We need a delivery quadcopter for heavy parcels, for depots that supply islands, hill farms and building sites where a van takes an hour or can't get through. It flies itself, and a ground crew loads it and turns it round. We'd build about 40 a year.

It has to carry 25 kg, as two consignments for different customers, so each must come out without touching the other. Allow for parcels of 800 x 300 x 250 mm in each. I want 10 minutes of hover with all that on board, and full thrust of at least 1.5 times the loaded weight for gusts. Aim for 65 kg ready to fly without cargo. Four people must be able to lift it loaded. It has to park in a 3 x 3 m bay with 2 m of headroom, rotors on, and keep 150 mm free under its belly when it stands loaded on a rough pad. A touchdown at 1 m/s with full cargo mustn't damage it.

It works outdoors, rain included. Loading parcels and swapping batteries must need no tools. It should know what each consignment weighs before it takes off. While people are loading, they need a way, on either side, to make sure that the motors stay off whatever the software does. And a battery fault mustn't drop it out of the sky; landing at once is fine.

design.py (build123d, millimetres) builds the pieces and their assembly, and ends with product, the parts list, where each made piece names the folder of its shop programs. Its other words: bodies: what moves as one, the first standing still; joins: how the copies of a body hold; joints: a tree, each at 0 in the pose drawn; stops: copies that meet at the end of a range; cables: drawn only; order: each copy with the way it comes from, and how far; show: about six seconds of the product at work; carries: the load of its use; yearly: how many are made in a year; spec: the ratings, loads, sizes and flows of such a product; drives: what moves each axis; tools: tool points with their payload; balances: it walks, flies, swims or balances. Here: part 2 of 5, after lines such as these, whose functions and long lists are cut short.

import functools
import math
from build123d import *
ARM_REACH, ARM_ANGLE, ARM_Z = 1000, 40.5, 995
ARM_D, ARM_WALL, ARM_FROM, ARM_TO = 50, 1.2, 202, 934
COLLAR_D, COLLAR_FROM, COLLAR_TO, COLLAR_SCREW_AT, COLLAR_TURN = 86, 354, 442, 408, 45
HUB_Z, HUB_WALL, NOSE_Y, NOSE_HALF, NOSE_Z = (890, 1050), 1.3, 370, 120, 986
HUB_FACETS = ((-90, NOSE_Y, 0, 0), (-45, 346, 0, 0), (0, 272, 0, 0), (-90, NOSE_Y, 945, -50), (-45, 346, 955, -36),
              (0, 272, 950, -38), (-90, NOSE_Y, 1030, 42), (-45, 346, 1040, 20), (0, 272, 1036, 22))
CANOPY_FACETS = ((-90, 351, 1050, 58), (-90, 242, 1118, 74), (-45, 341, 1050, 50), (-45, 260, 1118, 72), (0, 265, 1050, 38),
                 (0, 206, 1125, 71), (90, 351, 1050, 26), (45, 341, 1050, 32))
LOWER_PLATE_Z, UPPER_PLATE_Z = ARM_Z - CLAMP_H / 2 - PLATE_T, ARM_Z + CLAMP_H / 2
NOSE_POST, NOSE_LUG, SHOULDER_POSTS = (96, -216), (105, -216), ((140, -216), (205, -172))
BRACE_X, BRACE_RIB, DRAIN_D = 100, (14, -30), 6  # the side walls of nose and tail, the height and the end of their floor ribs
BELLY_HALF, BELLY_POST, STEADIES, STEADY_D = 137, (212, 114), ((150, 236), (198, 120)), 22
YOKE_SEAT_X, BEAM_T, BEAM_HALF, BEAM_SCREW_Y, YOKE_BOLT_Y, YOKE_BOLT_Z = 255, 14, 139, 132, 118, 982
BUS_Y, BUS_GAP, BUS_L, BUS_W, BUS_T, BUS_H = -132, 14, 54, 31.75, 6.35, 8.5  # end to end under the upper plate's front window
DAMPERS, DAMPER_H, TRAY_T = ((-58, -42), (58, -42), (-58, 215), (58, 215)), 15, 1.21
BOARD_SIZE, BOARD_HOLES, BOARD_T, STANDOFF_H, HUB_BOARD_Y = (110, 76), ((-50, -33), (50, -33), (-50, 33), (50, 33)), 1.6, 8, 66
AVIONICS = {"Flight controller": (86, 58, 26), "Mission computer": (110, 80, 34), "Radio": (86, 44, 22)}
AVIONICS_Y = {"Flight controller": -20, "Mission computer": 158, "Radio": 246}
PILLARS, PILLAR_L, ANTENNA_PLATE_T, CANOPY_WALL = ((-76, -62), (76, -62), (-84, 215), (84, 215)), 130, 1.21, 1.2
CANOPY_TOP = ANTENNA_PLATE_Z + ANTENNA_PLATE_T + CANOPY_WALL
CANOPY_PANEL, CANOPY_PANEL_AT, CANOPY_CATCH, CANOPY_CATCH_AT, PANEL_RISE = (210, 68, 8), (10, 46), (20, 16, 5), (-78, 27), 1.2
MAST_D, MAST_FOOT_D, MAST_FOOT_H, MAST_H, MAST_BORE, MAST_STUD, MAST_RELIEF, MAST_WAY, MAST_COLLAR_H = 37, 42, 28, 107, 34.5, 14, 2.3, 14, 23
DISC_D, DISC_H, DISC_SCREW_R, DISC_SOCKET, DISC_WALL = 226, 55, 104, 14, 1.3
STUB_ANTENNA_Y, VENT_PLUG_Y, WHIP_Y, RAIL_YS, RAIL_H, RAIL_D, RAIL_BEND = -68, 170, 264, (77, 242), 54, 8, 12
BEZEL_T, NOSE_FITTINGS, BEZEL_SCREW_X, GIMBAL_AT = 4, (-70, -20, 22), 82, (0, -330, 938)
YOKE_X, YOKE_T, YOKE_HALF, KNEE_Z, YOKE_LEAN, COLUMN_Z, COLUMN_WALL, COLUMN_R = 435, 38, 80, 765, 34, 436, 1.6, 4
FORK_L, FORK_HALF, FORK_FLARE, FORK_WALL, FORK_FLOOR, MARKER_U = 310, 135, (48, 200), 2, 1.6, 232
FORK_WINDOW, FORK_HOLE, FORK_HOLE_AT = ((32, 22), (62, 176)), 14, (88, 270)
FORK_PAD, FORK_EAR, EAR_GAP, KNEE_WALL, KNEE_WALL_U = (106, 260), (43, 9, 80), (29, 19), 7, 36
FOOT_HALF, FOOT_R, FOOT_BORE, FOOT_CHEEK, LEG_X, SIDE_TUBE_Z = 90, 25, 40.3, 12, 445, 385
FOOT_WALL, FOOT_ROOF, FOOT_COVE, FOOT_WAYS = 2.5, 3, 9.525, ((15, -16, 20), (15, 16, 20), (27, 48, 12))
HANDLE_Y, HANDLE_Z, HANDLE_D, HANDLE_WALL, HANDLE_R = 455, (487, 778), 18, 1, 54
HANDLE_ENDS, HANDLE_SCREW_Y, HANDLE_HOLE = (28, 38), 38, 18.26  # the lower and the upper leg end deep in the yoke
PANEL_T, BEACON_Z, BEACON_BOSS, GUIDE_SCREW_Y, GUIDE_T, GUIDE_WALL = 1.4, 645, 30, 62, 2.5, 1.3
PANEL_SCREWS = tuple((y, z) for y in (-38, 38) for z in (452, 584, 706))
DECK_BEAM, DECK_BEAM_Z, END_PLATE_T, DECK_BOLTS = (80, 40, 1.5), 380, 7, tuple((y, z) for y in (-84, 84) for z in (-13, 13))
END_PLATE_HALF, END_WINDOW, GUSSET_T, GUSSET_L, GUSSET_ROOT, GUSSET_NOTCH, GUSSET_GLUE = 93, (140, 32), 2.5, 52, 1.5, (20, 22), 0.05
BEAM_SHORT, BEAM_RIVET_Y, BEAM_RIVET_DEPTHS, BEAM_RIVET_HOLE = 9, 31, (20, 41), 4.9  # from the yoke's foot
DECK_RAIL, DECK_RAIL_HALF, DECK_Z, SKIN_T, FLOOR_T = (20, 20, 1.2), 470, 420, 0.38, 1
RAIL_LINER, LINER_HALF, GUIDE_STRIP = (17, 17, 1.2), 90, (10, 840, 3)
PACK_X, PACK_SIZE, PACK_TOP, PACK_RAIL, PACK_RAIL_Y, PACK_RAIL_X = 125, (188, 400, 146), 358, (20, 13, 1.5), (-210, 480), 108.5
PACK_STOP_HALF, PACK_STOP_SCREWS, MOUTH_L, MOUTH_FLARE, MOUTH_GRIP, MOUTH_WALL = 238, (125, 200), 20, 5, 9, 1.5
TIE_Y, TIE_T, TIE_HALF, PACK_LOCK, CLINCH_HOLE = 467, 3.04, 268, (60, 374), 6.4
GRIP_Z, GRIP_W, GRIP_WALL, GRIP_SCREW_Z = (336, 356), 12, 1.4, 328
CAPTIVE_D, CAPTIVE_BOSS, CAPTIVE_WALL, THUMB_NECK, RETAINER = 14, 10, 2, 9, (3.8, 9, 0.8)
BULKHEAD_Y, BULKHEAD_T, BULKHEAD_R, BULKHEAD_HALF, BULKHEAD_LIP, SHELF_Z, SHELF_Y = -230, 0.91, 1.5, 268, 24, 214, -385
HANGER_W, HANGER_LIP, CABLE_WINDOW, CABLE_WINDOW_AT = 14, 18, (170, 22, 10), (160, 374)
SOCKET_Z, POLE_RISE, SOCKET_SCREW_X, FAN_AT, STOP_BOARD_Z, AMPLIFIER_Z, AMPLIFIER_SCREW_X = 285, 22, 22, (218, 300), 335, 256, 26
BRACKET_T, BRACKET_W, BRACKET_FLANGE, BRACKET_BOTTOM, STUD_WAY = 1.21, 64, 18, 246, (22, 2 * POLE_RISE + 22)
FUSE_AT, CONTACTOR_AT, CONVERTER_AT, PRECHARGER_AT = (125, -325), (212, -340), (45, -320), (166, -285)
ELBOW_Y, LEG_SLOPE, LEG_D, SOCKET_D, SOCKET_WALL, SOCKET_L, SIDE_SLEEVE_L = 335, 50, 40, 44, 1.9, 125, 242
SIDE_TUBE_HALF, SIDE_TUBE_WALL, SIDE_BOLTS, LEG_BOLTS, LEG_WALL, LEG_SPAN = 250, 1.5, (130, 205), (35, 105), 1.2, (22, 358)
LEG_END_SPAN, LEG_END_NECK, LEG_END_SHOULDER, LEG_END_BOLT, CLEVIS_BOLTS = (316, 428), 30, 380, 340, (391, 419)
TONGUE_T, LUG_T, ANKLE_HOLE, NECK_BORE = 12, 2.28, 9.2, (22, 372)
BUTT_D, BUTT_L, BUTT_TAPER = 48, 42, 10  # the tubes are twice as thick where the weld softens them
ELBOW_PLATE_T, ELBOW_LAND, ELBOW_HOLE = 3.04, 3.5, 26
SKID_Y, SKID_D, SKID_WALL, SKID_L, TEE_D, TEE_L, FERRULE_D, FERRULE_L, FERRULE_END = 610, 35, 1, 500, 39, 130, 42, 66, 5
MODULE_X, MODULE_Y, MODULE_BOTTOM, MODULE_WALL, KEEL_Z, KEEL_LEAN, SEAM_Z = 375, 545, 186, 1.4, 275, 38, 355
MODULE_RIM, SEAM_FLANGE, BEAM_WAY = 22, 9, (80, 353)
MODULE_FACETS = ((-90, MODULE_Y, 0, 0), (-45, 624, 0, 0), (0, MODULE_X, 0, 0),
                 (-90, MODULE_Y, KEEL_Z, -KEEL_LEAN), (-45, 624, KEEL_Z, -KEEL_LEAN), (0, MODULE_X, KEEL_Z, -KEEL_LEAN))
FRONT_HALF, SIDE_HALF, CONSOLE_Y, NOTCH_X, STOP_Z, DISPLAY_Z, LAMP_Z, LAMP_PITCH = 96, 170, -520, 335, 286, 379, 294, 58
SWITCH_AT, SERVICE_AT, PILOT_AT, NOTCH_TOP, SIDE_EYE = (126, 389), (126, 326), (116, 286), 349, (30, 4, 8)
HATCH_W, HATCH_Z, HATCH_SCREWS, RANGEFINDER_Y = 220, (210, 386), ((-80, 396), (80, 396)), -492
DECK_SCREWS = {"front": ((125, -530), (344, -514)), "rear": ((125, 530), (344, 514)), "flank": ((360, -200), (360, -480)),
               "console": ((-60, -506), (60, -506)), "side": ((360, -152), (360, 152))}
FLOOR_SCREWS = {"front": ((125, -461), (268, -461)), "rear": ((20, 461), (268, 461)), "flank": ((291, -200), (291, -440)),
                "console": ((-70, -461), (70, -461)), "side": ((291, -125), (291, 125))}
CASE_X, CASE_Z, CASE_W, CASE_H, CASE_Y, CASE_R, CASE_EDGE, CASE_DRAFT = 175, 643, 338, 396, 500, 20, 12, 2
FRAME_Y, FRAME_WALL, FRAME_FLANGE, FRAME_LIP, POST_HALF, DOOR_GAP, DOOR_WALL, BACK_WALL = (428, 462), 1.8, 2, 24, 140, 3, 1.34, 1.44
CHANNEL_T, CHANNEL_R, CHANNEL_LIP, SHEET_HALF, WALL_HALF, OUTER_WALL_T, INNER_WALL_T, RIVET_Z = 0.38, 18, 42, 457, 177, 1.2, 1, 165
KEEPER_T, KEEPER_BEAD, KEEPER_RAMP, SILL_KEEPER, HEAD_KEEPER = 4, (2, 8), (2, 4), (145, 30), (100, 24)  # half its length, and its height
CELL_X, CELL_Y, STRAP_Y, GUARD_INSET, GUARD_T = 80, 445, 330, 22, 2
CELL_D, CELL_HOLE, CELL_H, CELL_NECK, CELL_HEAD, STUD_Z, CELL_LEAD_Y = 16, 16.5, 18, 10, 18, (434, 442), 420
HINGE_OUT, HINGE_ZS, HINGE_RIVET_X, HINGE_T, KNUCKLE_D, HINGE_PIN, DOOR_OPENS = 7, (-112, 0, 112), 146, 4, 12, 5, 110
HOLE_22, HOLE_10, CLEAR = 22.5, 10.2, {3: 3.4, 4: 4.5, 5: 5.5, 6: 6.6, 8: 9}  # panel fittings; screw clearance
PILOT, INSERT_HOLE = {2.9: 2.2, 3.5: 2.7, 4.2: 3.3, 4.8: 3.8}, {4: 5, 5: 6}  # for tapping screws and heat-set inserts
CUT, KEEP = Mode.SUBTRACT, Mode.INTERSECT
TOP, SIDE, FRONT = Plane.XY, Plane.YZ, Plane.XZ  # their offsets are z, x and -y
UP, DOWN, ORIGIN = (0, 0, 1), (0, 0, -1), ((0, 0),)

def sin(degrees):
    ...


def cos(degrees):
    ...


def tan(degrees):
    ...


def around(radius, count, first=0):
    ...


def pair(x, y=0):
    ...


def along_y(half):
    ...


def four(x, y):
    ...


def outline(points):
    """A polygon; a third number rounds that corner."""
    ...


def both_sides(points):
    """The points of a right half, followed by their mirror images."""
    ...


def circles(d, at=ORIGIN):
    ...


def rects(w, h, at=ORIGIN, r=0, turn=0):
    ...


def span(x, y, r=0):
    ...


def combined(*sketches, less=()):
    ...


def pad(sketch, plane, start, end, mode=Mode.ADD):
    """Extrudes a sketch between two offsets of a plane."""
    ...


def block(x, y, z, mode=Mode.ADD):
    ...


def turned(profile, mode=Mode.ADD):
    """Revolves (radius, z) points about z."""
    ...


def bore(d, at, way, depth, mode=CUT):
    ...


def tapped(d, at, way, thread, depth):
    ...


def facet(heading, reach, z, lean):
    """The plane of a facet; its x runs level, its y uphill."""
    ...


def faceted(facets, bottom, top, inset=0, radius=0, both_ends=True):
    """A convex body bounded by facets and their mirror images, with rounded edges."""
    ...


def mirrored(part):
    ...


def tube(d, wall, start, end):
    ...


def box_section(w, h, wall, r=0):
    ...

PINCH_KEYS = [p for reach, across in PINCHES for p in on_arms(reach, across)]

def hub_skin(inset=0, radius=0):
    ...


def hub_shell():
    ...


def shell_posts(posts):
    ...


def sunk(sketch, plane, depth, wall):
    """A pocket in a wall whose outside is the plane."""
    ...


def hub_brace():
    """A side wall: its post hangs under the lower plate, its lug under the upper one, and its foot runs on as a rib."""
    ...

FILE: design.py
def hub_end():
    with BuildPart() as braces:
        for s in (1, -1):
            pad(hub_brace(), SIDE, s * BRACE_X, s * (BRACE_X + HUB_WALL))
        add(hub_skin(HUB_WALL / 2), mode=KEEP)
    add(hub_shell())
    block((-NOSE_HALF + 0.15, NOSE_HALF - 0.15), (-NOSE_Y, -0.15), HUB_Z, KEEP)
    add(braces.part)
    shell_posts(pair(*NOSE_POST))
    pad(combined(circles(9, pair(*NOSE_LUG)), less=[circles(PILOT[3.5], pair(*NOSE_LUG))]), TOP, UPPER_PLATE_Z - 12, UPPER_PLATE_Z)
    pad(circles(DRAIN_D, [(0, BUS_Y)]), TOP, HUB_Z[0], HUB_Z[0] + HUB_WALL, CUT)


def make_nose():
    x, y, roof = GIMBAL_AT
    with BuildPart() as chin:
        block((-BRACE_X - 2, BRACE_X + 2), (-NOSE_Y, -290), (HUB_Z[0], roof + 2))
        add(hub_skin(HUB_WALL / 2), mode=KEEP)
    with BuildPart() as part:
        hub_end()
        add(chin.part)
        block((-BRACE_X, BRACE_X), (-NOSE_Y, -292), (HUB_Z[0], roof), CUT)
        pad(combined(circles(CLEAR[4], pair(22, y)), circles(12, [(x, y)])), TOP, roof, roof + 2, CUT)
        pad(circles(8, [(BEZEL_SCREW_X, NOSE_Z - 12)]), FRONT, NOSE_Y - 13, NOSE_Y - 1)
        pad(nose_holes(PILOT[3.5]), FRONT, NOSE_Y - 13, NOSE_Y, CUT)
    return part.part


def nose_holes(screw):
    return combined(circles(HOLE_22, [(NOSE_FITTINGS[0], NOSE_Z)]), circles(HOLE_10, [(x, NOSE_Z) for x in NOSE_FITTINGS[1:]]),
                    circles(screw, [(BEZEL_SCREW_X, NOSE_Z - 12)]))


def make_nose_bezel():
    with BuildPart() as part:
        pad(rects(204, 62, [(0, NOSE_Z)], 24), FRONT, NOSE_Y, NOSE_Y + BEZEL_T + 2)
        pad(rects(194, 52, [(0, NOSE_Z)], 19), FRONT, NOSE_Y + BEZEL_T, NOSE_Y + BEZEL_T + 2, CUT)
        pad(nose_holes(3.8), FRONT, NOSE_Y, NOSE_Y + BEZEL_T, CUT)
    return part.part


def make_tail():
    """Drawn like the nose, and turned round. Air outlet."""
    with BuildPart() as part:
        hub_end()
        pad(rects(6, 50, [(x, NOSE_Z) for x in range(-84, 85, 14)], 6), FRONT, NOSE_Y - 5, NOSE_Y, CUT)
    return part.part


@functools.cache
def make_shoulder_left():
    """Front left, and rear right when turned round."""
    arm = Plane((0, 0, ARM_Z), z_dir=(cos(ARM_ANGLE), -sin(ARM_ANGLE), 0))
    cheek, chin = facet(-45, HUB_FACETS[1][1], 1027, 0), facet(*HUB_FACETS[4])
    with BuildPart() as boss:
        pad(circles(COLLAR_D + 6), arm, 290, COLLAR_FROM)
        add(hub_skin(HUB_WALL / 2), mode=CUT)
        pad(circles(COLLAR_D + 2), arm, 290, COLLAR_FROM - 2, CUT)
    with BuildPart() as part:
        add(hub_shell())
        block((NOSE_HALF + 0.15, 400), (-NOSE_Y, -BELLY_HALF - 0.15), HUB_Z, KEEP)
        add(boss.part)
        pad(circles(ARM_D + 1), arm, 290, COLLAR_FROM, CUT)
        sunk(outline([(-150, -10, 5), (-122, -66, 5), (-12, -66, 5), (-42, -10, 5)]), chin, 9, 2.2)  # air intake
        pad(rects(3, 30, [(x, -36) for x in range(-116, -45, 10)]), chin, -12, 0, CUT)
        pad(rects(17, 7, [(x, 0) for x in (-118, -93, -68)], 2), cheek, -4, 1, CUT)
        pad(circles(11, [(-144, 0)]), cheek, -1, 2)
        pad(circles(9, [(2, -64)]), chin, -1, 2)
        pad(circles(7, PINCH_KEYS), TOP, HUB_Z[1] - 2 * HUB_WALL, HUB_Z[1], CUT)  # under the canopy
        shell_posts(SHOULDER_POSTS)
    return part.part


def make_shoulder_right():
    return mirrored(make_shoulder_left())


def make_hub_belly():
    """Under the head of a yoke."""
    x, y = BELLY_POST
    with BuildPart() as part:
        add(hub_shell())
        block((NOSE_HALF + 0.15, YOKE_SEAT_X - 1), (0.15 - BELLY_HALF, BELLY_HALF - 0.15), (HUB_Z[0], LOWER_PLATE_Z), KEEP)
        shell_posts([(x, -y), (x, y)])
    return part.part


def make_hub_ledge():
    """Over the head of a yoke."""
    with BuildPart() as part:
        add(hub_shell())
        block((NOSE_HALF, 400), (0.15 - BELLY_HALF, BELLY_HALF - 0.15), (UPPER_PLATE_Z, HUB_Z[1]), KEEP)
        pad(box_section(7, 120, 1.2), Plane((YOKE_SEAT_X - 5, 0, 0)), UPPER_PLATE_Z, HUB_Z[1] - 1)
    return part.part


def make_case_steady():
    """It hangs from z = 0 and keeps a case from lifting."""
    long = HUB_Z[0] - CASE_Z - CASE_H / 2 - 5
    with BuildPart() as part:
        pad(circles(STEADY_D), TOP, -long, 0)
        pad(circles(STEADY_D - 4), TOP, 2 - long, 0, CUT)
    return part.part


def canopy_skin(inset):
    """With the raised panel and the catch that each side has; they are formed in it."""
    with BuildPart() as part:
        add(faceted(CANOPY_FACETS, HUB_Z[1] - 40, CANOPY_TOP, inset, 8 - inset, False))
        for heading, back in ((0, 1), (180, -1)):
            side = facet(heading, *CANOPY_FACETS[4][1:]).offset(-inset)
            for (w, h, r), (y, up), foot in ((CANOPY_PANEL, CANOPY_PANEL_AT, 0), (CANOPY_CATCH, CANOPY_CATCH_AT, PANEL_RISE)):
                loft([side.offset(foot + rise) * rects(w - 4 * rise, h - 4 * rise, [(back * y, up)], r - 2 * rise) for rise in (0, PANEL_RISE)], ruled=True)
    return part.part


ROOF_HOLES = ((CLEAR[4], [*PILLARS, *[(0, y) for y in RAIL_YS]]), (HOLE_22, ORIGIN), (HOLE_10, [(0, y) for y in (STUB_ANTENNA_Y, VENT_PLUG_Y, WHIP_Y)]))
SCOOP_PLANE = facet(*CANOPY_FACETS[1]).shift_origin(facet(*CANOPY_FACETS[1]).from_local_coords((0, 56, 0)))
GRILLE_PLANES = [Plane(facet(h, *CANOPY_FACETS[2][1:]).from_local_coords((x, 48, 0)), x_dir=facet(h, *CANOPY_FACETS[2][1:]).x_dir,
                       z_dir=facet(h, *CANOPY_FACETS[2][1:]).z_dir) for h, x in ((-45, -46), (-135, 46))]
AIR_WAYS, AIR_WAY_D = [(-28, 0), (0, 0), (28, 0)], 20


def make_canopy():
    with BuildPart() as part:
        add(canopy_skin(0))
        add(canopy_skin(CANOPY_WALL), mode=CUT)
        split(bisect_by=TOP.offset(HUB_Z[1] + 0.3), keep=Keep.TOP)
        for d, at in ROOF_HOLES:
            pad(circles(d, at), TOP, CANOPY_TOP - 3, CANOPY_TOP, CUT)
        for plane in GRILLE_PLANES:
            pad(circles(AIR_WAY_D, AIR_WAYS), plane, -3, 0, CUT)
        pad(circles(AIR_WAY_D), SCOOP_PLANE, -3, 0, CUT)
    return part.part


def make_canopy_grille():
    with BuildPart() as part:
        pad(outline(both_sides([(66, -26, 4), (62, -4, 6), (22, 28, 6)])), TOP, 0, 2.5)
        pad(rects(5, 32, [(x, -3) for x in range(-33, 34, 11)], 5, -25), TOP, 0, 2.5, CUT)
    return part.part


def make_air_scoop():
    """A membrane covers the hole under it, and the rain that comes in runs back out of its mouth."""
    with BuildPart() as part:
        pad(outline([(-44, 0), (44, 0), (36, 7), (-30, 9)]), SIDE, -26, 26)
        pad(outline([(-46, 0), (30, 0), (30, 5), (-46, 6.5)]), SIDE, -23, 23, CUT)
    return part.part


def make_antenna_plate():
    with BuildPart() as part:
        pad(outline(both_sides([(91, -79, 22), (91, 228, 14), (20, 279, 14)])), TOP, 0, ANTENNA_PLATE_T)
        pad(combined(rects(52, 216, pair(50, 84), 14), *[circles(d, at) for d, at in ROOF_HOLES]), TOP, 0, ANTENNA_PLATE_T, CUT)
    return part.part


HUB_BOARD_POSTS = [(x, y + HUB_BOARD_Y) for x, y in BOARD_HOLES]


def make_avionics_tray():
    """Each unit is taped round the edge of a window, which lets air reach its underside."""
    windows = [rects(w - 24, long - 24, [(0, AVIONICS_Y[name])], 8) for name, (w, long, _) in AVIONICS.items()]
    with BuildPart() as part:
        pad(rects(140, 330, [(0, 108)], 10), TOP, 0, TRAY_T)
        pad(combined(circles(CLEAR[4], DAMPERS), circles(CLEAR[3], HUB_BOARD_POSTS), rects(80, 60, [(0, HUB_BOARD_Y)], 12), *windows), TOP, 0, TRAY_T, CUT)
    return part.part


def bare_board():
    with BuildPart() as part:
        pad(combined(rects(*BOARD_SIZE), less=[circles(3.2, BOARD_HOLES)]), TOP, 0, BOARD_T)
    return part.part


def make_hub_board():
    return bare_board()


def make_stop_board():
    return bare_board()


def make_mast():
    r, top = MAST_D / 2 - 0.05, MAST_H + DISC_SOCKET
    with BuildPart() as part:
        turned([(MAST_WAY / 2, -MAST_STUD), (10, -MAST_STUD), (11, 1 - MAST_STUD), (11, -MAST_RELIEF), (9.9, -MAST_RELIEF), (9.9, 0), (MAST_FOOT_D / 2, 0), (MAST_FOOT_D / 2, MAST_FOOT_H),
                (r, MAST_FOOT_H), (r, top - 0.5), (r - 0.5, top), (MAST_BORE / 2, top), (MAST_BORE / 2, 5), (MAST_WAY / 2, 5)])
    return part.part


def make_mast_collar():
    r, h = MAST_FOOT_D / 2 + 0.5, MAST_COLLAR_H
    with BuildPart() as part:
        turned([(MAST_D / 2, 0), (r, 0), (r, h - 1), (r - 1, h), (MAST_D / 2, h)])
    return part.part


def make_radome_base():
    r = DISC_D / 2
    with BuildPart() as part:
        turned([(MAST_D / 2 + 0.1, 0), (r - 4, 0), (r - 2, 2), (r - 18, 2), (r - 19, DISC_WALL), (MAST_D / 2 + 3, DISC_WALL),
                (MAST_D / 2 + 3, DISC_SOCKET + 2), (8, DISC_SOCKET + 2), (8, DISC_SOCKET), (MAST_D / 2 + 0.1, DISC_SOCKET)])
        tube(120, DISC_WALL, DISC_WALL, DISC_SOCKET + 2)  # carries the antenna
        pad(circles(3.2, around(DISC_SCREW_R, 3)), TOP, 0, 2, CUT)
    return part.part


def make_radome():
    def dome(inset):
        r, h = DISC_D / 2 - inset, DISC_H - inset
        return [(0, 2), (r, 2), (r, h - 15, 10 - inset), (r - 36, h - 10, 60), (r - 72, h, 150), (0, h)]

    with BuildPart() as part:
        turned(dome(0))
        turned(dome(DISC_WALL), CUT)
        pad(circles(16, around(DISC_SCREW_R, 3)), TOP, 2, 11)
        pad(circles(PILOT[2.9], around(DISC_SCREW_R, 3)), TOP, 2, 11, CUT)
    return part.part


def hoop(d, wall, width, depth, radius, shorter=0):
    """A U of round stock: its legs stand on z = 0 at y = 0, and a little shorter at y = width."""
    with BuildPart() as part:
        with BuildLine() as path:
            FilletPolyline((0, 0, 0), (0, 0, depth), (0, width, depth), (0, width, shorter), radius=radius)
        sweep(combined(circles(d), less=[circles(d - 2 * wall)] if wall else []), path.wire())
    return part.part


def make_guard_rail():
    with BuildPart() as part:
        add(hoop(RAIL_D, 0, RAIL_YS[1] - RAIL_YS[0], RAIL_H, RAIL_BEND))
        for y in (0, RAIL_YS[1] - RAIL_YS[0]):
            tapped(4, (0, y, 0), UP, 10, 12)
    return part.part


# ---------------------------------------------------------------- yokes and deck, drawn on the +x side

YOKE_INNER = YOKE_X - YOKE_T
HANDLE_X = YOKE_INNER + COLUMN_WALL + HANDLE_D / 2 + 0.2
FORK_PLANE = Plane((YOKE_X, 0, KNEE_Z), x_dir=(0, 1, 0), z_dir=(cos(YOKE_LEAN), 0, sin(YOKE_LEAN)))
PANEL_WAYS, PANEL_WAY_D = [(0, BEACON_Z), (-24, 512), (24, 512), (0, 556), (0, 724)], 25
HANDLE_SCREWS = pair(HANDLE_SCREW_Y, HANDLE_Z[0])


def fork_plan(knee=YOKE_HALF, flare=FORK_FLARE[0], shoulder=FORK_HALF, top=FORK_L):
    return outline(both_sides([(knee, -20), (knee, flare, 60), (shoulder, FORK_FLARE[1], 60), (shoulder, top)]))


def fork_window(grow=0):
    (a, low), (b, high) = FORK_WINDOW
    return outline(both_sides([(a + grow, low - grow, 10 + grow), (b + grow, high + grow, 10 + grow)]))


def fork_pocket():
    """It leaves pads for the hub's bolts, thick walls at the knee, and two ears that hold the handles' ends and are welded to the column's inner wall."""
    (x, u), (ear, low, high), (gap, gap_top) = FORK_PAD, FORK_EAR, EAR_GAP
    room = fork_plan(YOKE_HALF - KNEE_WALL, KNEE_WALL_U, FORK_HALF - FORK_WALL, FORK_L + 20)
    ears = combined(rects(2 * ear, high - low, [(0, (low + high) / 2)], 2), less=[rects(2 * gap, 2 * gap_top, r=7)])
    pads = [outline([(s * x, u, 8), (s * 150, u), (s * 150, 340), (s * x, 340)]) for s in (1, -1)]
    with BuildSketch() as sketch:
        add(combined(room, less=[fork_window(FORK_WALL), *pads, ears]))
        fillet(sketch.vertices().filter_by(lambda v: abs(v.Y - u) < 0.01 and abs(v.X) > FORK_HALF - 5), 7)
    return sketch.sketch


def in_fork(point, way):
    start = FORK_PLANE.to_local_coords(Vector(point))
    return tuple(start), tuple(FORK_PLANE.to_local_coords(Vector(point) + Vector(way)) - start)


FORK_BOLT_HOLES = [in_fork((YOKE_SEAT_X, y, YOKE_BOLT_Z), (1, 0, 0)) for y in (-YOKE_BOLT_Y, YOKE_BOLT_Y)]
FORK_HANDLE_HOLES = [in_fork((HANDLE_X, s * YOKE_HALF, HANDLE_Z[1]), (0, -s, 0)) for s in (1, -1)]


def make_yoke_fork():
    """Its outer face is z = 0, and y runs up from the knee."""
    seat, across = in_fork((YOKE_SEAT_X, 0, ARM_Z), (1, 0, 0))
    with BuildPart() as part:
        pad(combined(fork_plan(), less=[fork_window()]), TOP, -YOKE_T, 0)
        pad(fork_pocket(), TOP, -YOKE_T, -FORK_FLOOR, CUT)
        split(bisect_by=Plane((0, 0, 0), z_dir=(0, cos(YOKE_LEAN / 2), sin(YOKE_LEAN / 2))), keep=Keep.TOP)
        split(bisect_by=Plane(seat, z_dir=across), keep=Keep.TOP)
        pad(combined(circles(HOLE_22, [(0, MARKER_U)]), circles(FORK_HOLE, pair(*FORK_HOLE_AT))), TOP, -FORK_FLOOR, 0, CUT)
        for at, way in FORK_BOLT_HOLES:
            tapped(8, at, way, 18, 22)
        for at, way in FORK_HANDLE_HOLES:
            bore(HANDLE_HOLE, at, way, YOKE_HALF - HANDLE_ENDS[1])
    return part.part


def make_yoke_column():
    middle = YOKE_X - YOKE_T / 2
    with BuildPart() as part:
        pad(box_section(YOKE_T, 2 * YOKE_HALF, COLUMN_WALL, COLUMN_R), Plane((middle, 0, 0)), COLUMN_Z, KNEE_Z)
        split(bisect_by=Plane((YOKE_X, 0, KNEE_Z), z_dir=(-sin(YOKE_LEAN / 2), 0, cos(YOKE_LEAN / 2))), keep=Keep.BOTTOM)
        pad(combined(circles(PILOT[4.2], PANEL_SCREWS), circles(PANEL_WAY_D, PANEL_WAYS)), SIDE, middle, YOKE_X, CUT)
        pad(combined(circles(PILOT[4.2], pair(GUIDE_SCREW_Y, BEACON_Z)), circles(CLEAR[4], HANDLE_SCREWS)), SIDE, YOKE_INNER, middle, CUT)
        for s in (1, -1):
            bore(HANDLE_HOLE, (HANDLE_X, s * YOKE_HALF, HANDLE_Z[0]), (0, -s, 0), 8)
    return part.part


def foot_profile():
    low = SIDE_TUBE_Z - FOOT_R
    return [(YOKE_INNER, low), (LEG_X + FOOT_R, low, FOOT_R), (LEG_X + FOOT_R, SIDE_TUBE_Z + 10, 24), (YOKE_X + 3, COLUMN_Z), (YOKE_INNER, COLUMN_Z)]


def foot_core():
    """The centres of the pocket's coves, seen along the side tube."""
    (_, low), *skin, (_, top) = foot_profile()
    with BuildSketch() as sketch:
        add(outline([(YOKE_INNER - 30, low), *skin, (YOKE_INNER - 30, top)]))
        offset(amount=-FOOT_WALL - FOOT_COVE, kind=Kind.INTERSECTION)
        add(span((0, 2 * LEG_X), (low, top - FOOT_ROOF - FOOT_COVE)), mode=KEEP)
    return sketch.sketch


def foot_pocket():
    """It follows the skin from cheek to cheek, and leaves the side tube free to bow between them."""
    half = FOOT_HALF - FOOT_CHEEK - FOOT_COVE
    with BuildPart() as room:
        pad(foot_core(), FRONT, -half, half)
        offset(amount=FOOT_COVE, kind=Kind.ARC)
    return room.part


TUBE_SCREWS = [(y, SIDE_TUBE_Z) for y, _ in DECK_BOLTS[::2]]  # level, where bending doesn't strain the side tube


def make_yoke_foot():
    with BuildPart() as part:
        pad(combined(outline(foot_profile()), less=[circles(FOOT_BORE, [(LEG_X, SIDE_TUBE_Z)])]), FRONT, -FOOT_HALF, FOOT_HALF)
        add(foot_pocket(), mode=CUT)
        for x, y, d in FOOT_WAYS:
            bore(d, (YOKE_INNER + x, y, COLUMN_Z), DOWN, 5)
        for y, z in DECK_BOLTS:
            tapped(6, (YOKE_INNER, y, DECK_BEAM_Z + z), (1, 0, 0), 15, 18)
        for y, z in TUBE_SCREWS:
            bore(CLEAR[5], (LEG_X, y, z), (1, 0, 0), FOOT_R)
            tapped(5, (LEG_X - LEG_D / 2 + 1, y, z), (-1, 0, 0), 13, 15)
    return part.part


def make_handle():
    """Rated 320 N each. Both ends are bonded into the yoke and the lower one is screwed, so that no weld softens the tube."""
    lower, upper = HANDLE_ENDS
    with BuildPart() as part:
        add(hoop(HANDLE_D, HANDLE_WALL, HANDLE_Z[1] - HANDLE_Z[0], HANDLE_Y - lower, HANDLE_R, upper - lower))
        pad(circles(PILOT[4.2], [(0, HANDLE_SCREW_Y - lower)]), SIDE, -HANDLE_D, HANDLE_D, CUT)
    return part.part


def make_yoke_panel():
    face, eye = YOKE_X + PANEL_T, [(0, BEACON_Z)]
    with BuildPart() as part:
        pad(rects(128, 300, [(0, 590)], 10), SIDE, YOKE_X, face)
        pad(circles(80, eye), SIDE, face, face + BEACON_BOSS)
        pad(combined(circles(22, [PANEL_SCREWS[3]]), less=[circles(18, [PANEL_SCREWS[3]])]), SIDE, face, face + 12)
        pad(circles(80 - 2 * PANEL_T, eye), SIDE, YOKE_X, face + BEACON_BOSS - 2, CUT)
        perforations = [(x + 9 * (row % 2), 488 + 16 * row) for row in range(4) for x in range(-36, 37 - row % 2, 18)]
        pad(combined(circles(HOLE_22, eye), circles(CLEAR[4], PANEL_SCREWS), circles(9, perforations + pair(52, 470) + pair(52, 558)),
                     rects(66, 13, [(0, 558)], 3), rects(56, 11, [(0, 724)], 3)), SIDE, YOKE_X, face + BEACON_BOSS, CUT)
    return part.part


def make_case_guide():
    near, t = CASE_X + CASE_W / 2 + 5, GUIDE_WALL
    with BuildPart() as part:
        pad(rects(190, 138, [(0, BEACON_Z)], 14), SIDE, near, near + 14)
        pad(rects(150, 112, [(0, BEACON_Z)], 12), SIDE, near + 14, YOKE_INNER)
        pad(rects(190 - 2 * t, 138 - 2 * t, [(0, BEACON_Z)], 14 - t), SIDE, near, near + 14 - t, CUT)
        pad(rects(150 - 2 * t, 112 - 2 * t, [(0, BEACON_Z)], 12 - t), SIDE, near, YOKE_INNER - GUIDE_T, CUT)
        pad(combined(circles(CLEAR[4], pair(GUIDE_SCREW_Y, BEACON_Z)), rects(96, 84, [(0, BEACON_Z)], 10)), SIDE, near, YOKE_INNER, CUT)
    return part.part


RAIL_XS = [s * CASE_X + x for s in (1, -1) for x in (-CELL_X, CELL_X)]
CELLS = [(x, y) for x in RAIL_XS for y in (-CELL_Y, CELL_Y)]

BULKHEAD_SCREW_Y, HANGER_Y = BULKHEAD_Y + BULKHEAD_LIP / 2 + 2, SHELF_Y - BULKHEAD_R - 0.5
HANGER_SCREW_YS = (HANGER_Y + HANGER_LIP - 7, HANGER_Y - HANGER_LIP + 6)  # into the shelf, and into a deck rail
PACK_RAIL_Z = DECK_BEAM_Z - (DECK_BEAM[1] + PACK_RAIL[0]) / 2
STOP_SCREWS = [p for x in PACK_STOP_SCREWS for p in pair(x, PACK_RAIL_Z)]
PACK_LOCKS = [(s * PACK_X + x, z) for s in (1, -1) for x, z in pair(*PACK_LOCK)]


BEAM_RIVETS = [(s * (YOKE_INNER - depth), y) for s in (1, -1) for depth in BEAM_RIVET_DEPTHS for y in (-BEAM_RIVET_Y, BEAM_RIVET_Y)]
GUSSET_RIVETS = [p for depth in BEAM_RIVET_DEPTHS for p in pair(BEAM_RIVET_Y, depth)]
GUSSET_INSIDE = DECK_BEAM[1] / 2 + GUSSET_GLUE
GUSSET_OUTSIDE = GUSSET_INSIDE + GUSSET_T


def make_deck_beam():
    with BuildPart() as part:
        pad(box_section(*DECK_BEAM), SIDE, BEAM_SHORT - YOKE_INNER, YOKE_INNER - BEAM_SHORT)
        pad(circles(BEAM_RIVET_HOLE, BEAM_RIVETS), TOP, -DECK_BEAM[1], DECK_BEAM[1], CUT)
    return part.part


def end_section():
    return outline(both_sides([(GUSSET_OUTSIDE, 0), (GUSSET_OUTSIDE, GUSSET_L), (GUSSET_INSIDE, GUSSET_L), (GUSSET_INSIDE, END_PLATE_T, GUSSET_ROOT)]))


def gusset_plan():
    wide, tip, (half, floor) = END_PLATE_HALF, DECK_BEAM[0] / 2 + 2, GUSSET_NOTCH
    return outline(both_sides([(wide, 0), (wide, END_PLATE_T + 4), (tip, GUSSET_L, 6), (half, GUSSET_L, 4), (half, floor, 12)]))


def make_end_plate():
    """Its two gussets lead the bolts' pull into the beam's top and bottom. They are bonded and riveted, so that no weld softens the joint."""
    with BuildPart() as part:
        pad(end_section(), SIDE, -END_PLATE_HALF, END_PLATE_HALF)
        pad(combined(gusset_plan(), less=[circles(BEAM_RIVET_HOLE, GUSSET_RIVETS)]), FRONT, -GUSSET_OUTSIDE, GUSSET_OUTSIDE, KEEP)
        pad(combined(circles(CLEAR[6], DECK_BOLTS), rects(*END_WINDOW, r=10)), TOP, 0, END_PLATE_T, CUT)
    return part.part


def make_deck_rail():
    """Its load cells stand on its floor, and their leads leave toward -x."""
    _, high, _ = DECK_RAIL
    with BuildPart() as part:
        pad(box_section(*DECK_RAIL), FRONT, -DECK_RAIL_HALF, DECK_RAIL_HALF)
        pad(combined(circles(CELL_HOLE, along_y(CELL_Y)), circles(4)), TOP, 0, high, CUT)  # the liner's epoxy is injected at the middle
        pad(combined(circles(CLEAR[5], along_y(CELL_Y)), circles(PILOT[4.2], [(0, BULKHEAD_SCREW_Y), (0, HANGER_SCREW_YS[1])])), TOP, -high, 0, CUT)
        pad(circles(8, pair(CELL_LEAD_Y)), SIDE, -high, 0, CUT)
    return part.part


def make_rail_liner():
    """Bonded into a deck rail after welding, where the weld has softened it."""
    with BuildPart() as part:
        pad(box_section(*RAIL_LINER), FRONT, -LINER_HALF, LINER_HALF)
    return part.part


def make_guide_strip():
    """A case's shoe slides astride it from one load cell to the other."""
    w, long, high = GUIDE_STRIP
    with BuildPart() as part:
        pad(outline(both_sides([(2, -long / 2), (w / 2, 12 - long / 2), (w / 2, long / 2 - 12), (2, long / 2)])), TOP, 0, high)
    return part.part


def make_rail_tie():
    """It hangs the pack rails' ends from the deck rails, and carries the nuts that lock the packs."""
    low, high = DECK_BEAM_Z - DECK_BEAM[1] / 2, DECK_BEAM_Z + DECK_BEAM[1] / 2
    windows = rects(78, 22, pair(PACK_X, DECK_BEAM_Z), 8), rects(96, 22, [(0, DECK_BEAM_Z)], 8), rects(56, 22, pair(230, DECK_BEAM_Z), 8)
    with BuildPart() as part:
        pad(combined(span((-TIE_HALF, TIE_HALF), (low, high)), less=[*windows, circles(CLINCH_HOLE, PACK_LOCKS)]), FRONT, -TIE_Y, TIE_T - TIE_Y)
    return part.part


def make_pack_stop():
    """Across the front of the pack rails: it stops the packs and carries the bulkhead."""
    with BuildPart() as part:
        pad(box_section(*DECK_RAIL), SIDE, -PACK_STOP_HALF, PACK_STOP_HALF)
        pad(circles(PILOT[4.2], [(x, 0) for x, _ in STOP_SCREWS]), FRONT, 0, DECK_RAIL[0], CUT)
    return part.part


BRACKET_TOP = PACK_RAIL_Z - DECK_RAIL[1] / 2


def bracket_holes():
    return combined(rects(*STUD_WAY, [(0, SOCKET_Z)], STUD_WAY[0]), circles(CLEAR[4], pair(SOCKET_SCREW_X, SOCKET_Z)))


def make_socket_bracket():
    """A channel, welded under the pack stop: it takes a pack's push on its socket."""
    t, r, half = BRACKET_T, BULKHEAD_R, BRACKET_W / 2
    with BuildPart() as part:
        pad(outline(both_sides([(half, 0, r + t), (half, BRACKET_FLANGE), (half - t, BRACKET_FLANGE), (half - t, t, r)])), TOP, BRACKET_BOTTOM, BRACKET_TOP)
        pad(bracket_holes(), FRONT, -t, 0, CUT)
    return part.part


def make_pack_rail():
    """A channel along z, open to +y."""
    w, h, wall = PACK_RAIL
    half = (PACK_RAIL_Y[1] - PACK_RAIL_Y[0]) / 2
    with BuildPart() as part:
        pad(combined(rects(w, h, [(0, h / 2)]), less=[rects(w - 2 * wall, h, [(0, h / 2 + wall)])]), TOP, -half, half)
    return part.part


def make_rail_mouth():
    """A funnel on the end of a pack rail, which is z = 0."""
    w, h, wall = PACK_RAIL

    def section(grow):
        return span((-w / 2 - grow, w / 2 + grow), (-grow, h))

    with BuildPart() as part:
        pad(section(MOUTH_WALL + 0.15), TOP, -MOUTH_GRIP, 0)
        loft([section(MOUTH_WALL + 0.15), TOP.offset(MOUTH_L) * section(MOUTH_FLARE - wall + MOUTH_WALL)], ruled=True)
        pad(section(0.15), TOP, -MOUTH_GRIP, 0, CUT)
        loft([section(-wall), TOP.offset(MOUTH_L) * section(MOUTH_FLARE - wall)], ruled=True, mode=CUT)
    return part.part


def captive_holes(places, start):
    """The room for a thumb screw's thread and retainer when it is undone."""
    pad(circles(CLEAR[5], places), FRONT, -start - CAPTIVE_BOSS, -start, CUT)
    pad(circles(RETAINER[1] + 0.6, places), FRONT, CAPTIVE_WALL - start - CAPTIVE_BOSS, -start, CUT)


def make_pack_grip():
    """It stays on its pack and reaches to the hatch, which backs it; its ears are screwed to the rail tie."""
    (x, lock), (low, high), pack, end = PACK_LOCK, GRIP_Z, PACK_SIZE[1] / 2, MODULE_Y - 2

    def frame(inset):
        outer, inner, bar = x + GRIP_W / 2 - inset, x - GRIP_W / 2 + inset, end - 2 * GRIP_W + inset
        return outline(both_sides([(inner, bar, 6 + inset), (inner, pack + 3 * inset), (outer, pack + 3 * inset), (outer, end - inset, 16 - inset)]))

    with BuildPart() as part:
        pad(frame(0), TOP, low, high)
        pad(frame(GRIP_WALL), TOP, low, high - GRIP_WALL, CUT)
        pad(rects(2 * x + GRIP_W, high - GRIP_SCREW_Z + 8, [(0, (high + GRIP_SCREW_Z - 8) / 2)], 4), FRONT, -pack - 4, -pack)
        pad(rects(2 * x - 2 * GRIP_W, 22, [(0, (high + GRIP_SCREW_Z - 8) / 2)], 6), FRONT, -pack - 4, -pack, CUT)
        pad(combined(circles(CAPTIVE_D, pair(x, lock)), rects(GRIP_W, lock - low, pair(x, (lock + low) / 2))), FRONT, -TIE_Y - CAPTIVE_BOSS, -TIE_Y)
        pad(circles(CLEAR[5], pair(x, GRIP_SCREW_Z)), FRONT, -pack - 4, -pack, CUT)
        captive_holes(pair(x, lock), TIE_Y)
    return part.part


# ---------------------------------------------------------------- landing gear

MITRE = Plane((0, 0, 0), x_dir=(cos(LEG_SLOPE / 2), 0, sin(LEG_SLOPE / 2)), z_dir=(-sin(LEG_SLOPE / 2), 0, cos(LEG_SLOPE / 2)))


def make_elbow_plate():
    """It keeps both tubes round at the mitre; they are welded to it through their whole wall."""
    across = BUTT_D + 2 * ELBOW_LAND
    with BuildPart() as part:
        pad(combined(rects(round(across / cos(LEG_SLOPE / 2)), across, r=across), less=[circles(ELBOW_HOLE)]), TOP, -ELBOW_PLATE_T / 2, ELBOW_PLATE_T / 2)
    return part.part


def mitred_socket(length, bolts):
    """A tube along z from the elbow; +x is the inside of the bend."""
    inside = SOCKET_D / 2 - SOCKET_WALL
    with BuildPart() as part:
        turned([(inside, -BUTT_D), (BUTT_D / 2, -BUTT_D), (BUTT_D / 2, BUTT_L), (SOCKET_D / 2, BUTT_L + BUTT_TAPER), (SOCKET_D / 2, length), (inside, length)])
        split(bisect_by=MITRE.offset(ELBOW_PLATE_T / 2), keep=Keep.TOP)
        pad(circles(5.2, [(0, z) for z in bolts]), FRONT, -SOCKET_D, SOCKET_D, CUT)
    return part.part


def make_side_sleeve():
    return mitred_socket(SIDE_SLEEVE_L, [ELBOW_Y - y for y in SIDE_BOLTS])


def make_leg_socket():
    return mitred_socket(SOCKET_L, LEG_BOLTS)


def make_side_tube():
    with BuildPart() as part:
        pad(combined(circles(LEG_D), less=[circles(LEG_D - 2 * SIDE_TUBE_WALL)]), FRONT, -SIDE_TUBE_HALF, SIDE_TUBE_HALF)
        pad(circles(5.2, [p for y in (*SIDE_BOLTS, TUBE_SCREWS[1][0]) for p in pair(y)]), SIDE, -LEG_D, LEG_D, CUT)
    return part.part


def make_leg():
    with BuildPart() as part:
        tube(LEG_D, LEG_WALL, *LEG_SPAN)
        pad(circles(5.2, [(0, z) for z in (*LEG_BOLTS, LEG_END_BOLT)]), FRONT, -LEG_D, LEG_D, CUT)
    return part.part


def make_leg_end():
    """The foot gives 4 degrees about the lower bolt of its tongue, against the bolts' friction, and so stays flat as the legs spread."""
    (start, end), r, neck, floor = LEG_END_SPAN, SOCKET_D / 2, LEG_END_NECK / 2, LEG_SPAN[1]
    with BuildPart() as part:
        turned([(LEG_D / 2 + 0.6, start), (r, start), (r, floor + 2), (neck, floor + 12), (neck, end - 3), (neck - 3, end), (0, end), (0, NECK_BORE[1]),
                (NECK_BORE[0] / 2, NECK_BORE[1]), (NECK_BORE[0] / 2, floor), (LEG_D / 2 + 0.1, floor), (LEG_D / 2 + 0.1, start + 0.5)])
        for y in ((TONGUE_T / 2, r), (-r, -TONGUE_T / 2)):
            block((-r, r), y, (LEG_END_SHOULDER, end), CUT)
        pad(combined(circles(5.2, [(0, LEG_END_BOLT), (0, CLEVIS_BOLTS[1])]), circles(ANKLE_HOLE, [(0, CLEVIS_BOLTS[0])])), FRONT, -r, r, CUT)
    return part.part


def down_leg(along):
    return ELBOW_Y + along * cos(LEG_SLOPE), SIDE_TUBE_Z - along * sin(LEG_SLOPE)


LUG_HOLES = [(y - SKID_Y, z - FERRULE_D / 2) for y, z in map(down_leg, CLEVIS_BOLTS)]
LUG_X = TONGUE_T / 2 + 0.04
LUG_FOOT = math.sqrt((TEE_D / 2) ** 2 - LUG_X ** 2)


def make_foot_lug():
    """One of a foot's two cheeks: x along the foot, y up from its axis."""
    x, y = LUG_HOLES[0]
    with BuildPart() as part:
        pad(outline([(-46, LUG_FOOT), (52, LUG_FOOT), (52, LUG_FOOT + 4), (x - 4, y + 12, 8), (-46, LUG_FOOT + 4)]), TOP, 0, LUG_T)
        pad(circles(CLEAR[5], LUG_HOLES), TOP, 0, LUG_T, CUT)
    return part.part


def make_tee_sleeve():
    with BuildPart() as part:
        pad(combined(circles(TEE_D), less=[circles(SKID_D + 0.2)]), FRONT, -TEE_L / 2, TEE_L / 2)
    return part.part


def make_foot_tube():
    with BuildPart() as part:
        pad(combined(circles(SKID_D), less=[circles(SKID_D - 2 * SKID_WALL)]), FRONT, -SKID_L / 2, SKID_L / 2)
    return part.part


def make_foot_cap():
    r, grip = FERRULE_D / 2, SKID_D / 2 - 0.2
    with BuildPart() as part:
        turned([(0, -FERRULE_END), (r, -FERRULE_END, 5), (r - 0.3, FERRULE_L - FERRULE_END), (grip + 0.2, FERRULE_L - FERRULE_END), (grip - 0.2, 0), (0, 0)])
    return part.part


# ---------------------------------------------------------------- lower module

def module_skin(inset=0, radius=0):
    return faceted(MODULE_FACETS, MODULE_BOTTOM, DECK_Z, inset, radius)


def module_plan(x, y, corner):
    return outline(both_sides([(x - corner, -y, 8), (x, corner - y, 8), (x, y - corner, 8), (x - corner, y, 8)]))


KEEL_IN = (KEEL_Z - MODULE_BOTTOM) * tan(KEEL_LEAN)


def module_openings():
    pad(module_plan(MODULE_X - MODULE_RIM, MODULE_Y - MODULE_RIM, 28), TOP, DECK_Z - 2 * SEAM_FLANGE, DECK_Z, CUT)
    pad(rects(2 * (MODULE_X - KEEL_IN - MODULE_RIM), 2 * (MODULE_Y - KEEL_IN - MODULE_RIM)), TOP, MODULE_BOTTOM, MODULE_BOTTOM + 2 * SEAM_FLANGE, CUT)


@functools.cache
def module_shell():
    with BuildPart() as seam:
        block((-400, 400), (-600, 600), (SEAM_Z - 1, SEAM_Z + 1))
        add(module_skin(0.6), mode=CUT)
    with BuildPart() as part:
        add(module_skin(0, 8))
        add(module_skin(MODULE_WALL, 8 - MODULE_WALL), mode=CUT)
        add(seam.part, mode=CUT)
        module_openings()
    return part.part


@functools.cache
def module_lining():
    with BuildPart() as part:
        add(module_skin(1, 7))
        add(module_skin(SEAM_FLANGE), mode=CUT)
        module_openings()
    return part.part


def seam_flanges(plan):
    """Stiffen a shell's cut edges."""
    with BuildPart() as flanges:
        add(module_lining())
        pad(combined(plan, less=[offset(plan, -MODULE_WALL, kind=Kind.INTERSECTION, mode=Mode.PRIVATE)]), TOP, MODULE_BOTTOM, DECK_Z, KEEP)
    add(flanges.part)


def flank_plan(end, grow):
    """A flank meets the end shell on the mitre of the corner."""
    corner = MODULE_FACETS[1][1] * math.sqrt(2) - MODULE_X
    inner, outer = MODULE_X - KEEL_IN - MODULE_RIM - grow, MODULE_X + 5
    return outline([(inner, end * (SIDE_HALF - grow)), (outer, end * (SIDE_HALF - grow)),
                    *[(x, end * (corner + (x - MODULE_X) * tan(22.5) + grow)) for x in (outer, inner)]])


def module_piece(name, plan):
    add(module_shell())
    pad(plan, TOP, MODULE_BOTTOM, DECK_Z, KEEP)
    if name in ("front", "rear", "flank"):
        seam_flanges(plan)
    for screws, start, way in ((DECK_SCREWS[name], DECK_Z, -1), (FLOOR_SCREWS[name], MODULE_BOTTOM, 1)):
        pad(circles(9, screws), TOP, start, start + way * 11)
        pad(circles(PILOT[3.5], screws), TOP, start, start + way * 11, CUT)


def module_recess(sketch, plane, near, depth):
    """A pocket that follows the skin, seen along a plane's normal from the offset near outward."""
    with BuildPart() as backing:
        pad(offset(sketch, MODULE_WALL, mode=Mode.PRIVATE), plane, near, 600)
        add(module_skin(1), mode=KEEP)
        add(module_skin(depth + MODULE_WALL), mode=CUT)
    with BuildPart() as pocket:
        pad(sketch, plane, near, 600)
        add(module_skin(depth), mode=CUT)
    add(backing.part)
    add(pocket.part, mode=CUT)


def rail_plug(end):
    """A tee that enters the end of a deck rail and carries the shell."""
    x, z, w = CASE_X + CELL_X, DECK_Z - DECK_RAIL[1] / 2, DECK_RAIL[0] - 2 * DECK_RAIL[2] - 0.4
    pad(combined(rects(3, w, [(x, z)]), rects(w, 2, [(x, z + w / 2 - 1)])), FRONT, *sorted((-end * (CELL_Y + 10), -end * (MODULE_Y - 9))))
    block((x - w / 2, x + w / 2), (end * (MODULE_Y - MODULE_RIM - 10), end * (MODULE_Y - 9)), (z + w / 2, DECK_Z))


@functools.cache
def make_flank_left():
    """Front left, and rear right when turned round."""
    grille = -438
    with BuildPart() as part:
        module_piece("flank", flank_plan(-1, -0.15))
        module_recess(rects(104, 42, [(grille, 390)], 5), SIDE, 300, 3)
        pad(rects(7, 34, [(grille + y, 390) for y in range(-42, 43, 14)], 2), SIDE, 360, MODULE_X, CUT)
        pad(rects(12, 70, [(-y, 290) for y in range(192, 400, 29)], 3), SIDE, 340, MODULE_X, CUT)
    return part.part


def make_flank_right():
    return mirrored(make_flank_left())


def front_shell(port):
    with BuildPart() as part:
        module_piece("front", combined(span((FRONT_HALF + 0.15, MODULE_X), (-MODULE_Y - 5, -400)), less=[flank_plan(-1, 0.15)]))
        module_recess(rects(132, 48, [(242, 389)], 6), FRONT, 450, 4)
        module_recess(rects(138, 112, [(240, 270)], 8), FRONT, 450, 5)
        mesh = [(186 + 16 * column + 8 * (row % 2), 373 + 8 * row) for row in range(5) for column in range((5 if port else 8) - row % 2)]
        with BuildSketch() as diamonds:
            with Locations(*mesh):
                Polygon((-6, 0), (0, -5.4), (6, 0), (0, 5.4), align=None)
        pad(diamonds.sketch, FRONT, 530, MODULE_Y, CUT)
        if port:
            pad(rects(22, 32, [(282, 389)], 22), FRONT, 530, MODULE_Y, CUT)
        pad(rects(16, 94, [(x, 270) for x in range(195, 300, 30)], 16), FRONT, 480, MODULE_Y, CUT)
        pad(combined(circles(HOLE_22, [SWITCH_AT, SERVICE_AT]), circles(HOLE_10, [PILOT_AT])), FRONT, 530, MODULE_Y, CUT)
        rail_plug(-1)
    return part.part


def make_front_shell_left():
    return front_shell(False)


def make_front_shell_right():
    return mirrored(front_shell(True))


def hatch_opening(grow=0):
    return rects(HATCH_W + 2 * grow, HATCH_Z[1] - HATCH_Z[0] + 2 * grow, [(0, sum(HATCH_Z) / 2)], 6 + grow)


@functools.cache
def make_rear_shell_left():
    """With the opening for a pack."""
    inserts = [(PACK_X + x, z) for x, z in HATCH_SCREWS]
    with BuildPart() as part:
        module_piece("rear", combined(span((0.15, MODULE_X), (400, MODULE_Y + 5)), less=[flank_plan(1, 0.15)]))
        pad(Pos(PACK_X, 0) * hatch_opening(), FRONT, -MODULE_Y, -480, CUT)
        pad(circles(14, inserts), FRONT, 1 - MODULE_Y, 10 - MODULE_Y)
        pad(circles(INSERT_HOLE[5], inserts), FRONT, -MODULE_Y, 10 - MODULE_Y, CUT)
        rail_plug(1)
    return part.part


def make_rear_shell_right():
    return mirrored(make_rear_shell_left())


def make_pack_hatch():
    """A cover with a rim that sits in the opening."""
    with BuildPart() as rim:
        pad(combined(hatch_opening(-0.5), less=[hatch_opening(-1.9)]), FRONT, -MODULE_Y - 2, -470)
        add(module_skin(-1), mode=KEEP)
        add(module_skin(6), mode=CUT)
    with BuildPart() as part:
        pad(rects(HATCH_W + 14, 204, [(0, 304)], 8), FRONT, -MODULE_Y - 2, -470)
        add(module_skin(-MODULE_WALL), mode=KEEP)
        add(module_skin(), mode=CUT)
        add(rim.part)
        pad(circles(CAPTIVE_D, HATCH_SCREWS), FRONT, -MODULE_Y - CAPTIVE_BOSS, -MODULE_Y)
        pad(rects(5, 40, [(x, 305) for x in range(-36, 37, 12)], 5), FRONT, -MODULE_Y - 2, -MODULE_Y, CUT)
        captive_holes(HATCH_SCREWS, MODULE_Y)
    return part.part


LAMPS = [(k * LAMP_PITCH, LAMP_Z) for k in (-1, 0, 1)]


def make_console():
    face, well = -CONSOLE_Y, outline(both_sides([(89, 256, 8), (89, 412, 8)]))
    with BuildPart() as backing:
        pad(offset(well, MODULE_WALL, mode=Mode.PRIVATE), FRONT, face, MODULE_Y)
        block((-FRONT_HALF + 0.15, FRONT_HALF - 0.15), (CONSOLE_Y, CONSOLE_Y + 2), (254, DECK_Z))
        add(module_skin(1), mode=KEEP)
    with BuildPart() as part:
        module_piece("console", span((-FRONT_HALF + 0.15, FRONT_HALF - 0.15), (-MODULE_Y, -400)))
        add(backing.part)
        pad(combined(rects(2 * FRONT_HALF - 0.3, 26, [(0, -511)]), less=[circles(PILOT[3.5], DECK_SCREWS["console"])]), TOP, DECK_Z - MODULE_WALL, DECK_Z)
        pad(well, FRONT, face, MODULE_Y, CUT)
        pad(rects(170, 3, [(0, 334)]), FRONT, face, face + 3)
        pad(combined(circles(52, LAMPS), less=[circles(46, LAMPS)]), FRONT, face, face + 5)
        pad(combined(circles(HOLE_22, LAMPS), circles(14, [(0, DISPLAY_Z)]), circles(CLEAR[4], pair(60, DISPLAY_Z)), rects(12, 5, [(0, 342)], 5)), FRONT, face - 2, face, CUT)
        block((-92, 92), (-522, -468), (MODULE_BOTTOM, MODULE_BOTTOM + 32))  # grip, and housing of the rangefinder
        block((-90, 90), (-514, -466), (MODULE_BOTTOM + 2, MODULE_BOTTOM + 30), CUT)
        block((-88, 88), (-498, -466), (MODULE_BOTTOM + 29, MODULE_BOTTOM + 33), CUT)
        pad(rects(150, 9, [(0, MODULE_BOTTOM + 21), (0, MODULE_BOTTOM + 8)], 3), FRONT, 516, 522, CUT)
        pad(combined(circles(CLEAR[4], pair(40, RANGEFINDER_Y)), circles(12, [(0, RANGEFINDER_Y)])), TOP, MODULE_BOTTOM, MODULE_BOTTOM + 2, CUT)
    return part.part


def make_side_panel():
    def notch(grow):
        return outline([(NOTCH_X - grow, -72 - grow), (MODULE_X + 5, -128 - grow), (MODULE_X + 5, 128 + grow), (NOTCH_X - grow, 72 + grow)])

    t, button, sump, (eye, eye_wall, eye_w), (way, way_z) = MODULE_WALL, [(0, STOP_Z)], [(NOTCH_X - 4, 213)], SIDE_EYE, BEAM_WAY
    with BuildPart() as backing:
        pad(notch(1.2 * t), TOP, MODULE_BOTTOM, NOTCH_TOP + t)
        add(module_skin(1), mode=KEEP)
    with BuildPart() as part:
        module_piece("side", span((200, MODULE_X), (-SIDE_HALF + 0.15, SIDE_HALF - 0.15)))
        add(backing.part)
        pad(notch(0), TOP, MODULE_BOTTOM, NOTCH_TOP, CUT)
        pad(circles(84, button), SIDE, NOTCH_X - 2, NOTCH_X + 30)  # carries and guards the stop button
        pad(circles(80, button), SIDE, NOTCH_X, NOTCH_X + 30, CUT)
        pad(circles(56, sump), FRONT, -46, 46)  # drain sump
        pad(circles(60, sump), FRONT, -6, 6)
        pad(circles(56 - 2 * t, sump), FRONT, t - 46, 46 - t, CUT)
        pad(circles(6, [(NOTCH_X - 4, -24), (NOTCH_X - 4, 24)]), TOP, MODULE_BOTTOM - 5, 200, CUT)
        pad(circles(HOLE_22, button), SIDE, NOTCH_X - 2, NOTCH_X, CUT)
        ring = combined(circles(eye, [(0, NOTCH_TOP)]), less=[circles(eye - 2 * eye_wall, [(0, NOTCH_TOP)]), span((-eye, eye), (NOTCH_TOP + 1, DECK_Z))])
        pad(ring, SIDE, MODULE_X - 2 - eye_w, MODULE_X - 2)  # eye for a lock-out tag
        block((300, MODULE_X), (-way, way), (way_z, DECK_Z), CUT)  # for the deck beam, its end plate and the risers
    return part.part


def all_round(screws):
    return sorted({p for name, points in screws.items() for x, y in points for p in (four if name == "flank" else pair)(x, y)})


def make_deck_sheet():
    holes = [circles(3.8, all_round(DECK_SCREWS)), circles(CELL_D + 1, CELLS)]
    with BuildPart() as part:
        pad(combined(module_plan(MODULE_X - 7, MODULE_Y - 7, 35), less=holes), TOP, 0, SKIN_T)
    return part.part


def make_floor_sheet():
    holes = [circles(3.8, all_round(FLOOR_SCREWS)), rects(170, 350, pair(PACK_X, 20), 20)]  # the packs' undersides cool in the open air
    with BuildPart() as part:
        pad(combined(module_plan(MODULE_X - KEEL_IN - 6, MODULE_Y - KEEL_IN - 6, 10), less=holes), TOP, -FLOOR_T, 0)
    return part.part


FAN_SCREWS = [(s * FAN_AT[0] + k * 25, FAN_AT[1] + k * 25) for s in (1, -1) for k in (1, -1)]  # 60 mm fan, holes 50 apart
CONTACT_ZS = {"plus": SOCKET_Z - POLE_RISE, "data": SOCKET_Z, "minus": SOCKET_Z + POLE_RISE}  # on a pack's centre line, so that it suits either bay
SOCKET_SCREWS, AMPLIFIER_SCREWS = pair(PACK_X - SOCKET_SCREW_X, SOCKET_Z) + pair(PACK_X + SOCKET_SCREW_X, SOCKET_Z), pair(AMPLIFIER_SCREW_X, AMPLIFIER_Z)
STOP_BOARD_POSTS = [(x, STOP_BOARD_Z + z) for x, z in BOARD_HOLES]
SHELF_UNITS = {"Fuse": (FUSE_AT, 36), "Contactor": (CONTACTOR_AT, 18), "Converter": (CONVERTER_AT, 40),
               "Precharger": (PRECHARGER_AT, 18)}  # place, and half the pitch of its screws
SHELF_SCREWS = [(s * x, y + k * half) for (x, y), half in SHELF_UNITS.values() for s in (1, -1) for k in (1, -1)]


def bulkhead_holes():
    w, h, r = CABLE_WINDOW
    return combined(circles(57, pair(*FAN_AT)), circles(5.8, FAN_SCREWS), circles(CLEAR[4], SOCKET_SCREWS + STOP_SCREWS + AMPLIFIER_SCREWS), circles(CLEAR[3], STOP_BOARD_POSTS),
                    rects(*STUD_WAY, pair(PACK_X, SOCKET_Z), STUD_WAY[0]), rects(50, 60, pair(68, 258), 12), rects(100, 36, pair(206, 244), 12),
                    rects(w, h, pair(*CABLE_WINDOW_AT), r), rects(76, 48, [(0, STOP_BOARD_Z)], 10))


HANGER_FEET, LIP_SCREWS = [(x, HANGER_SCREW_YS[0]) for x in RAIL_XS], pair(CASE_X + CELL_X, BULKHEAD_SCREW_Y)


def make_shelf_hanger():
    """It carries the front of the bulkhead's shelf from a deck rail."""
    t, r, top, low, y = BULKHEAD_T, BULKHEAD_R, DECK_Z - DECK_RAIL[1], SHELF_Z - BULKHEAD_T, HANGER_Y
    section = outline([(y - t - HANGER_LIP, top), (y, top, r + t), (y, low, r), (y + HANGER_LIP, low), (y + HANGER_LIP, low - t),
                       (y - t, low - t, r + t), (y - t, top - t, r), (y - t - HANGER_LIP, top - t)])
    with BuildPart() as part:
        pad(section, SIDE, -HANGER_W / 2, HANGER_W / 2)
        pad(circles(3.2, [(0, HANGER_SCREW_YS[0])]), TOP, low - t, low, CUT)
        pad(circles(CLEAR[4], [(0, HANGER_SCREW_YS[1])]), TOP, top - t, top, CUT)
    return part.part


def make_bulkhead():
    t, r, top, front = BULKHEAD_T, BULKHEAD_R, DECK_Z - DECK_RAIL[1], BULKHEAD_Y - BULKHEAD_T
    section = outline([(BULKHEAD_Y + BULKHEAD_LIP, top), (front, top, r + t), (front, SHELF_Z, r), (SHELF_Y, SHELF_Z), (SHELF_Y, SHELF_Z - t),
                       (BULKHEAD_Y, SHELF_Z - t, r + t), (BULKHEAD_Y, top - t, r), (BULKHEAD_Y + BULKHEAD_LIP, top - t)])
    with BuildPart() as part:
        pad(section, SIDE, -BULKHEAD_HALF, BULKHEAD_HALF)
        pad(bulkhead_holes(), FRONT, -BULKHEAD_Y, -front, CUT)
        pad(combined(circles(CLEAR[4], SHELF_SCREWS), circles(PILOT[2.9], HANGER_FEET)), TOP, SHELF_Z - t, SHELF_Z, CUT)
        pad(circles(CLEAR[4], LIP_SCREWS), TOP, top - t, top, CUT)
    return part.part


# ---------------------------------------------------------------- cargo cases, drawn as the one on the +x side

HINGE_AT = (CASE_W / 2 + HINGE_OUT, -FRAME_Y[1] - DOOR_GAP / 2)
DOOR_BACK, BACK_EDGE, FLANGE_BACK = FRAME_Y[1] + DOOR_GAP, FRAME_Y[1] + 0.1, FRAME_Y[1] - FRAME_FLANGE
SHEET_X = CASE_W / 2 - FRAME_WALL - 0.04
KEEPER_BACK, RIB_TOP = FRAME_Y[1] - KEEPER_T, -WALL_HALF - 0.3
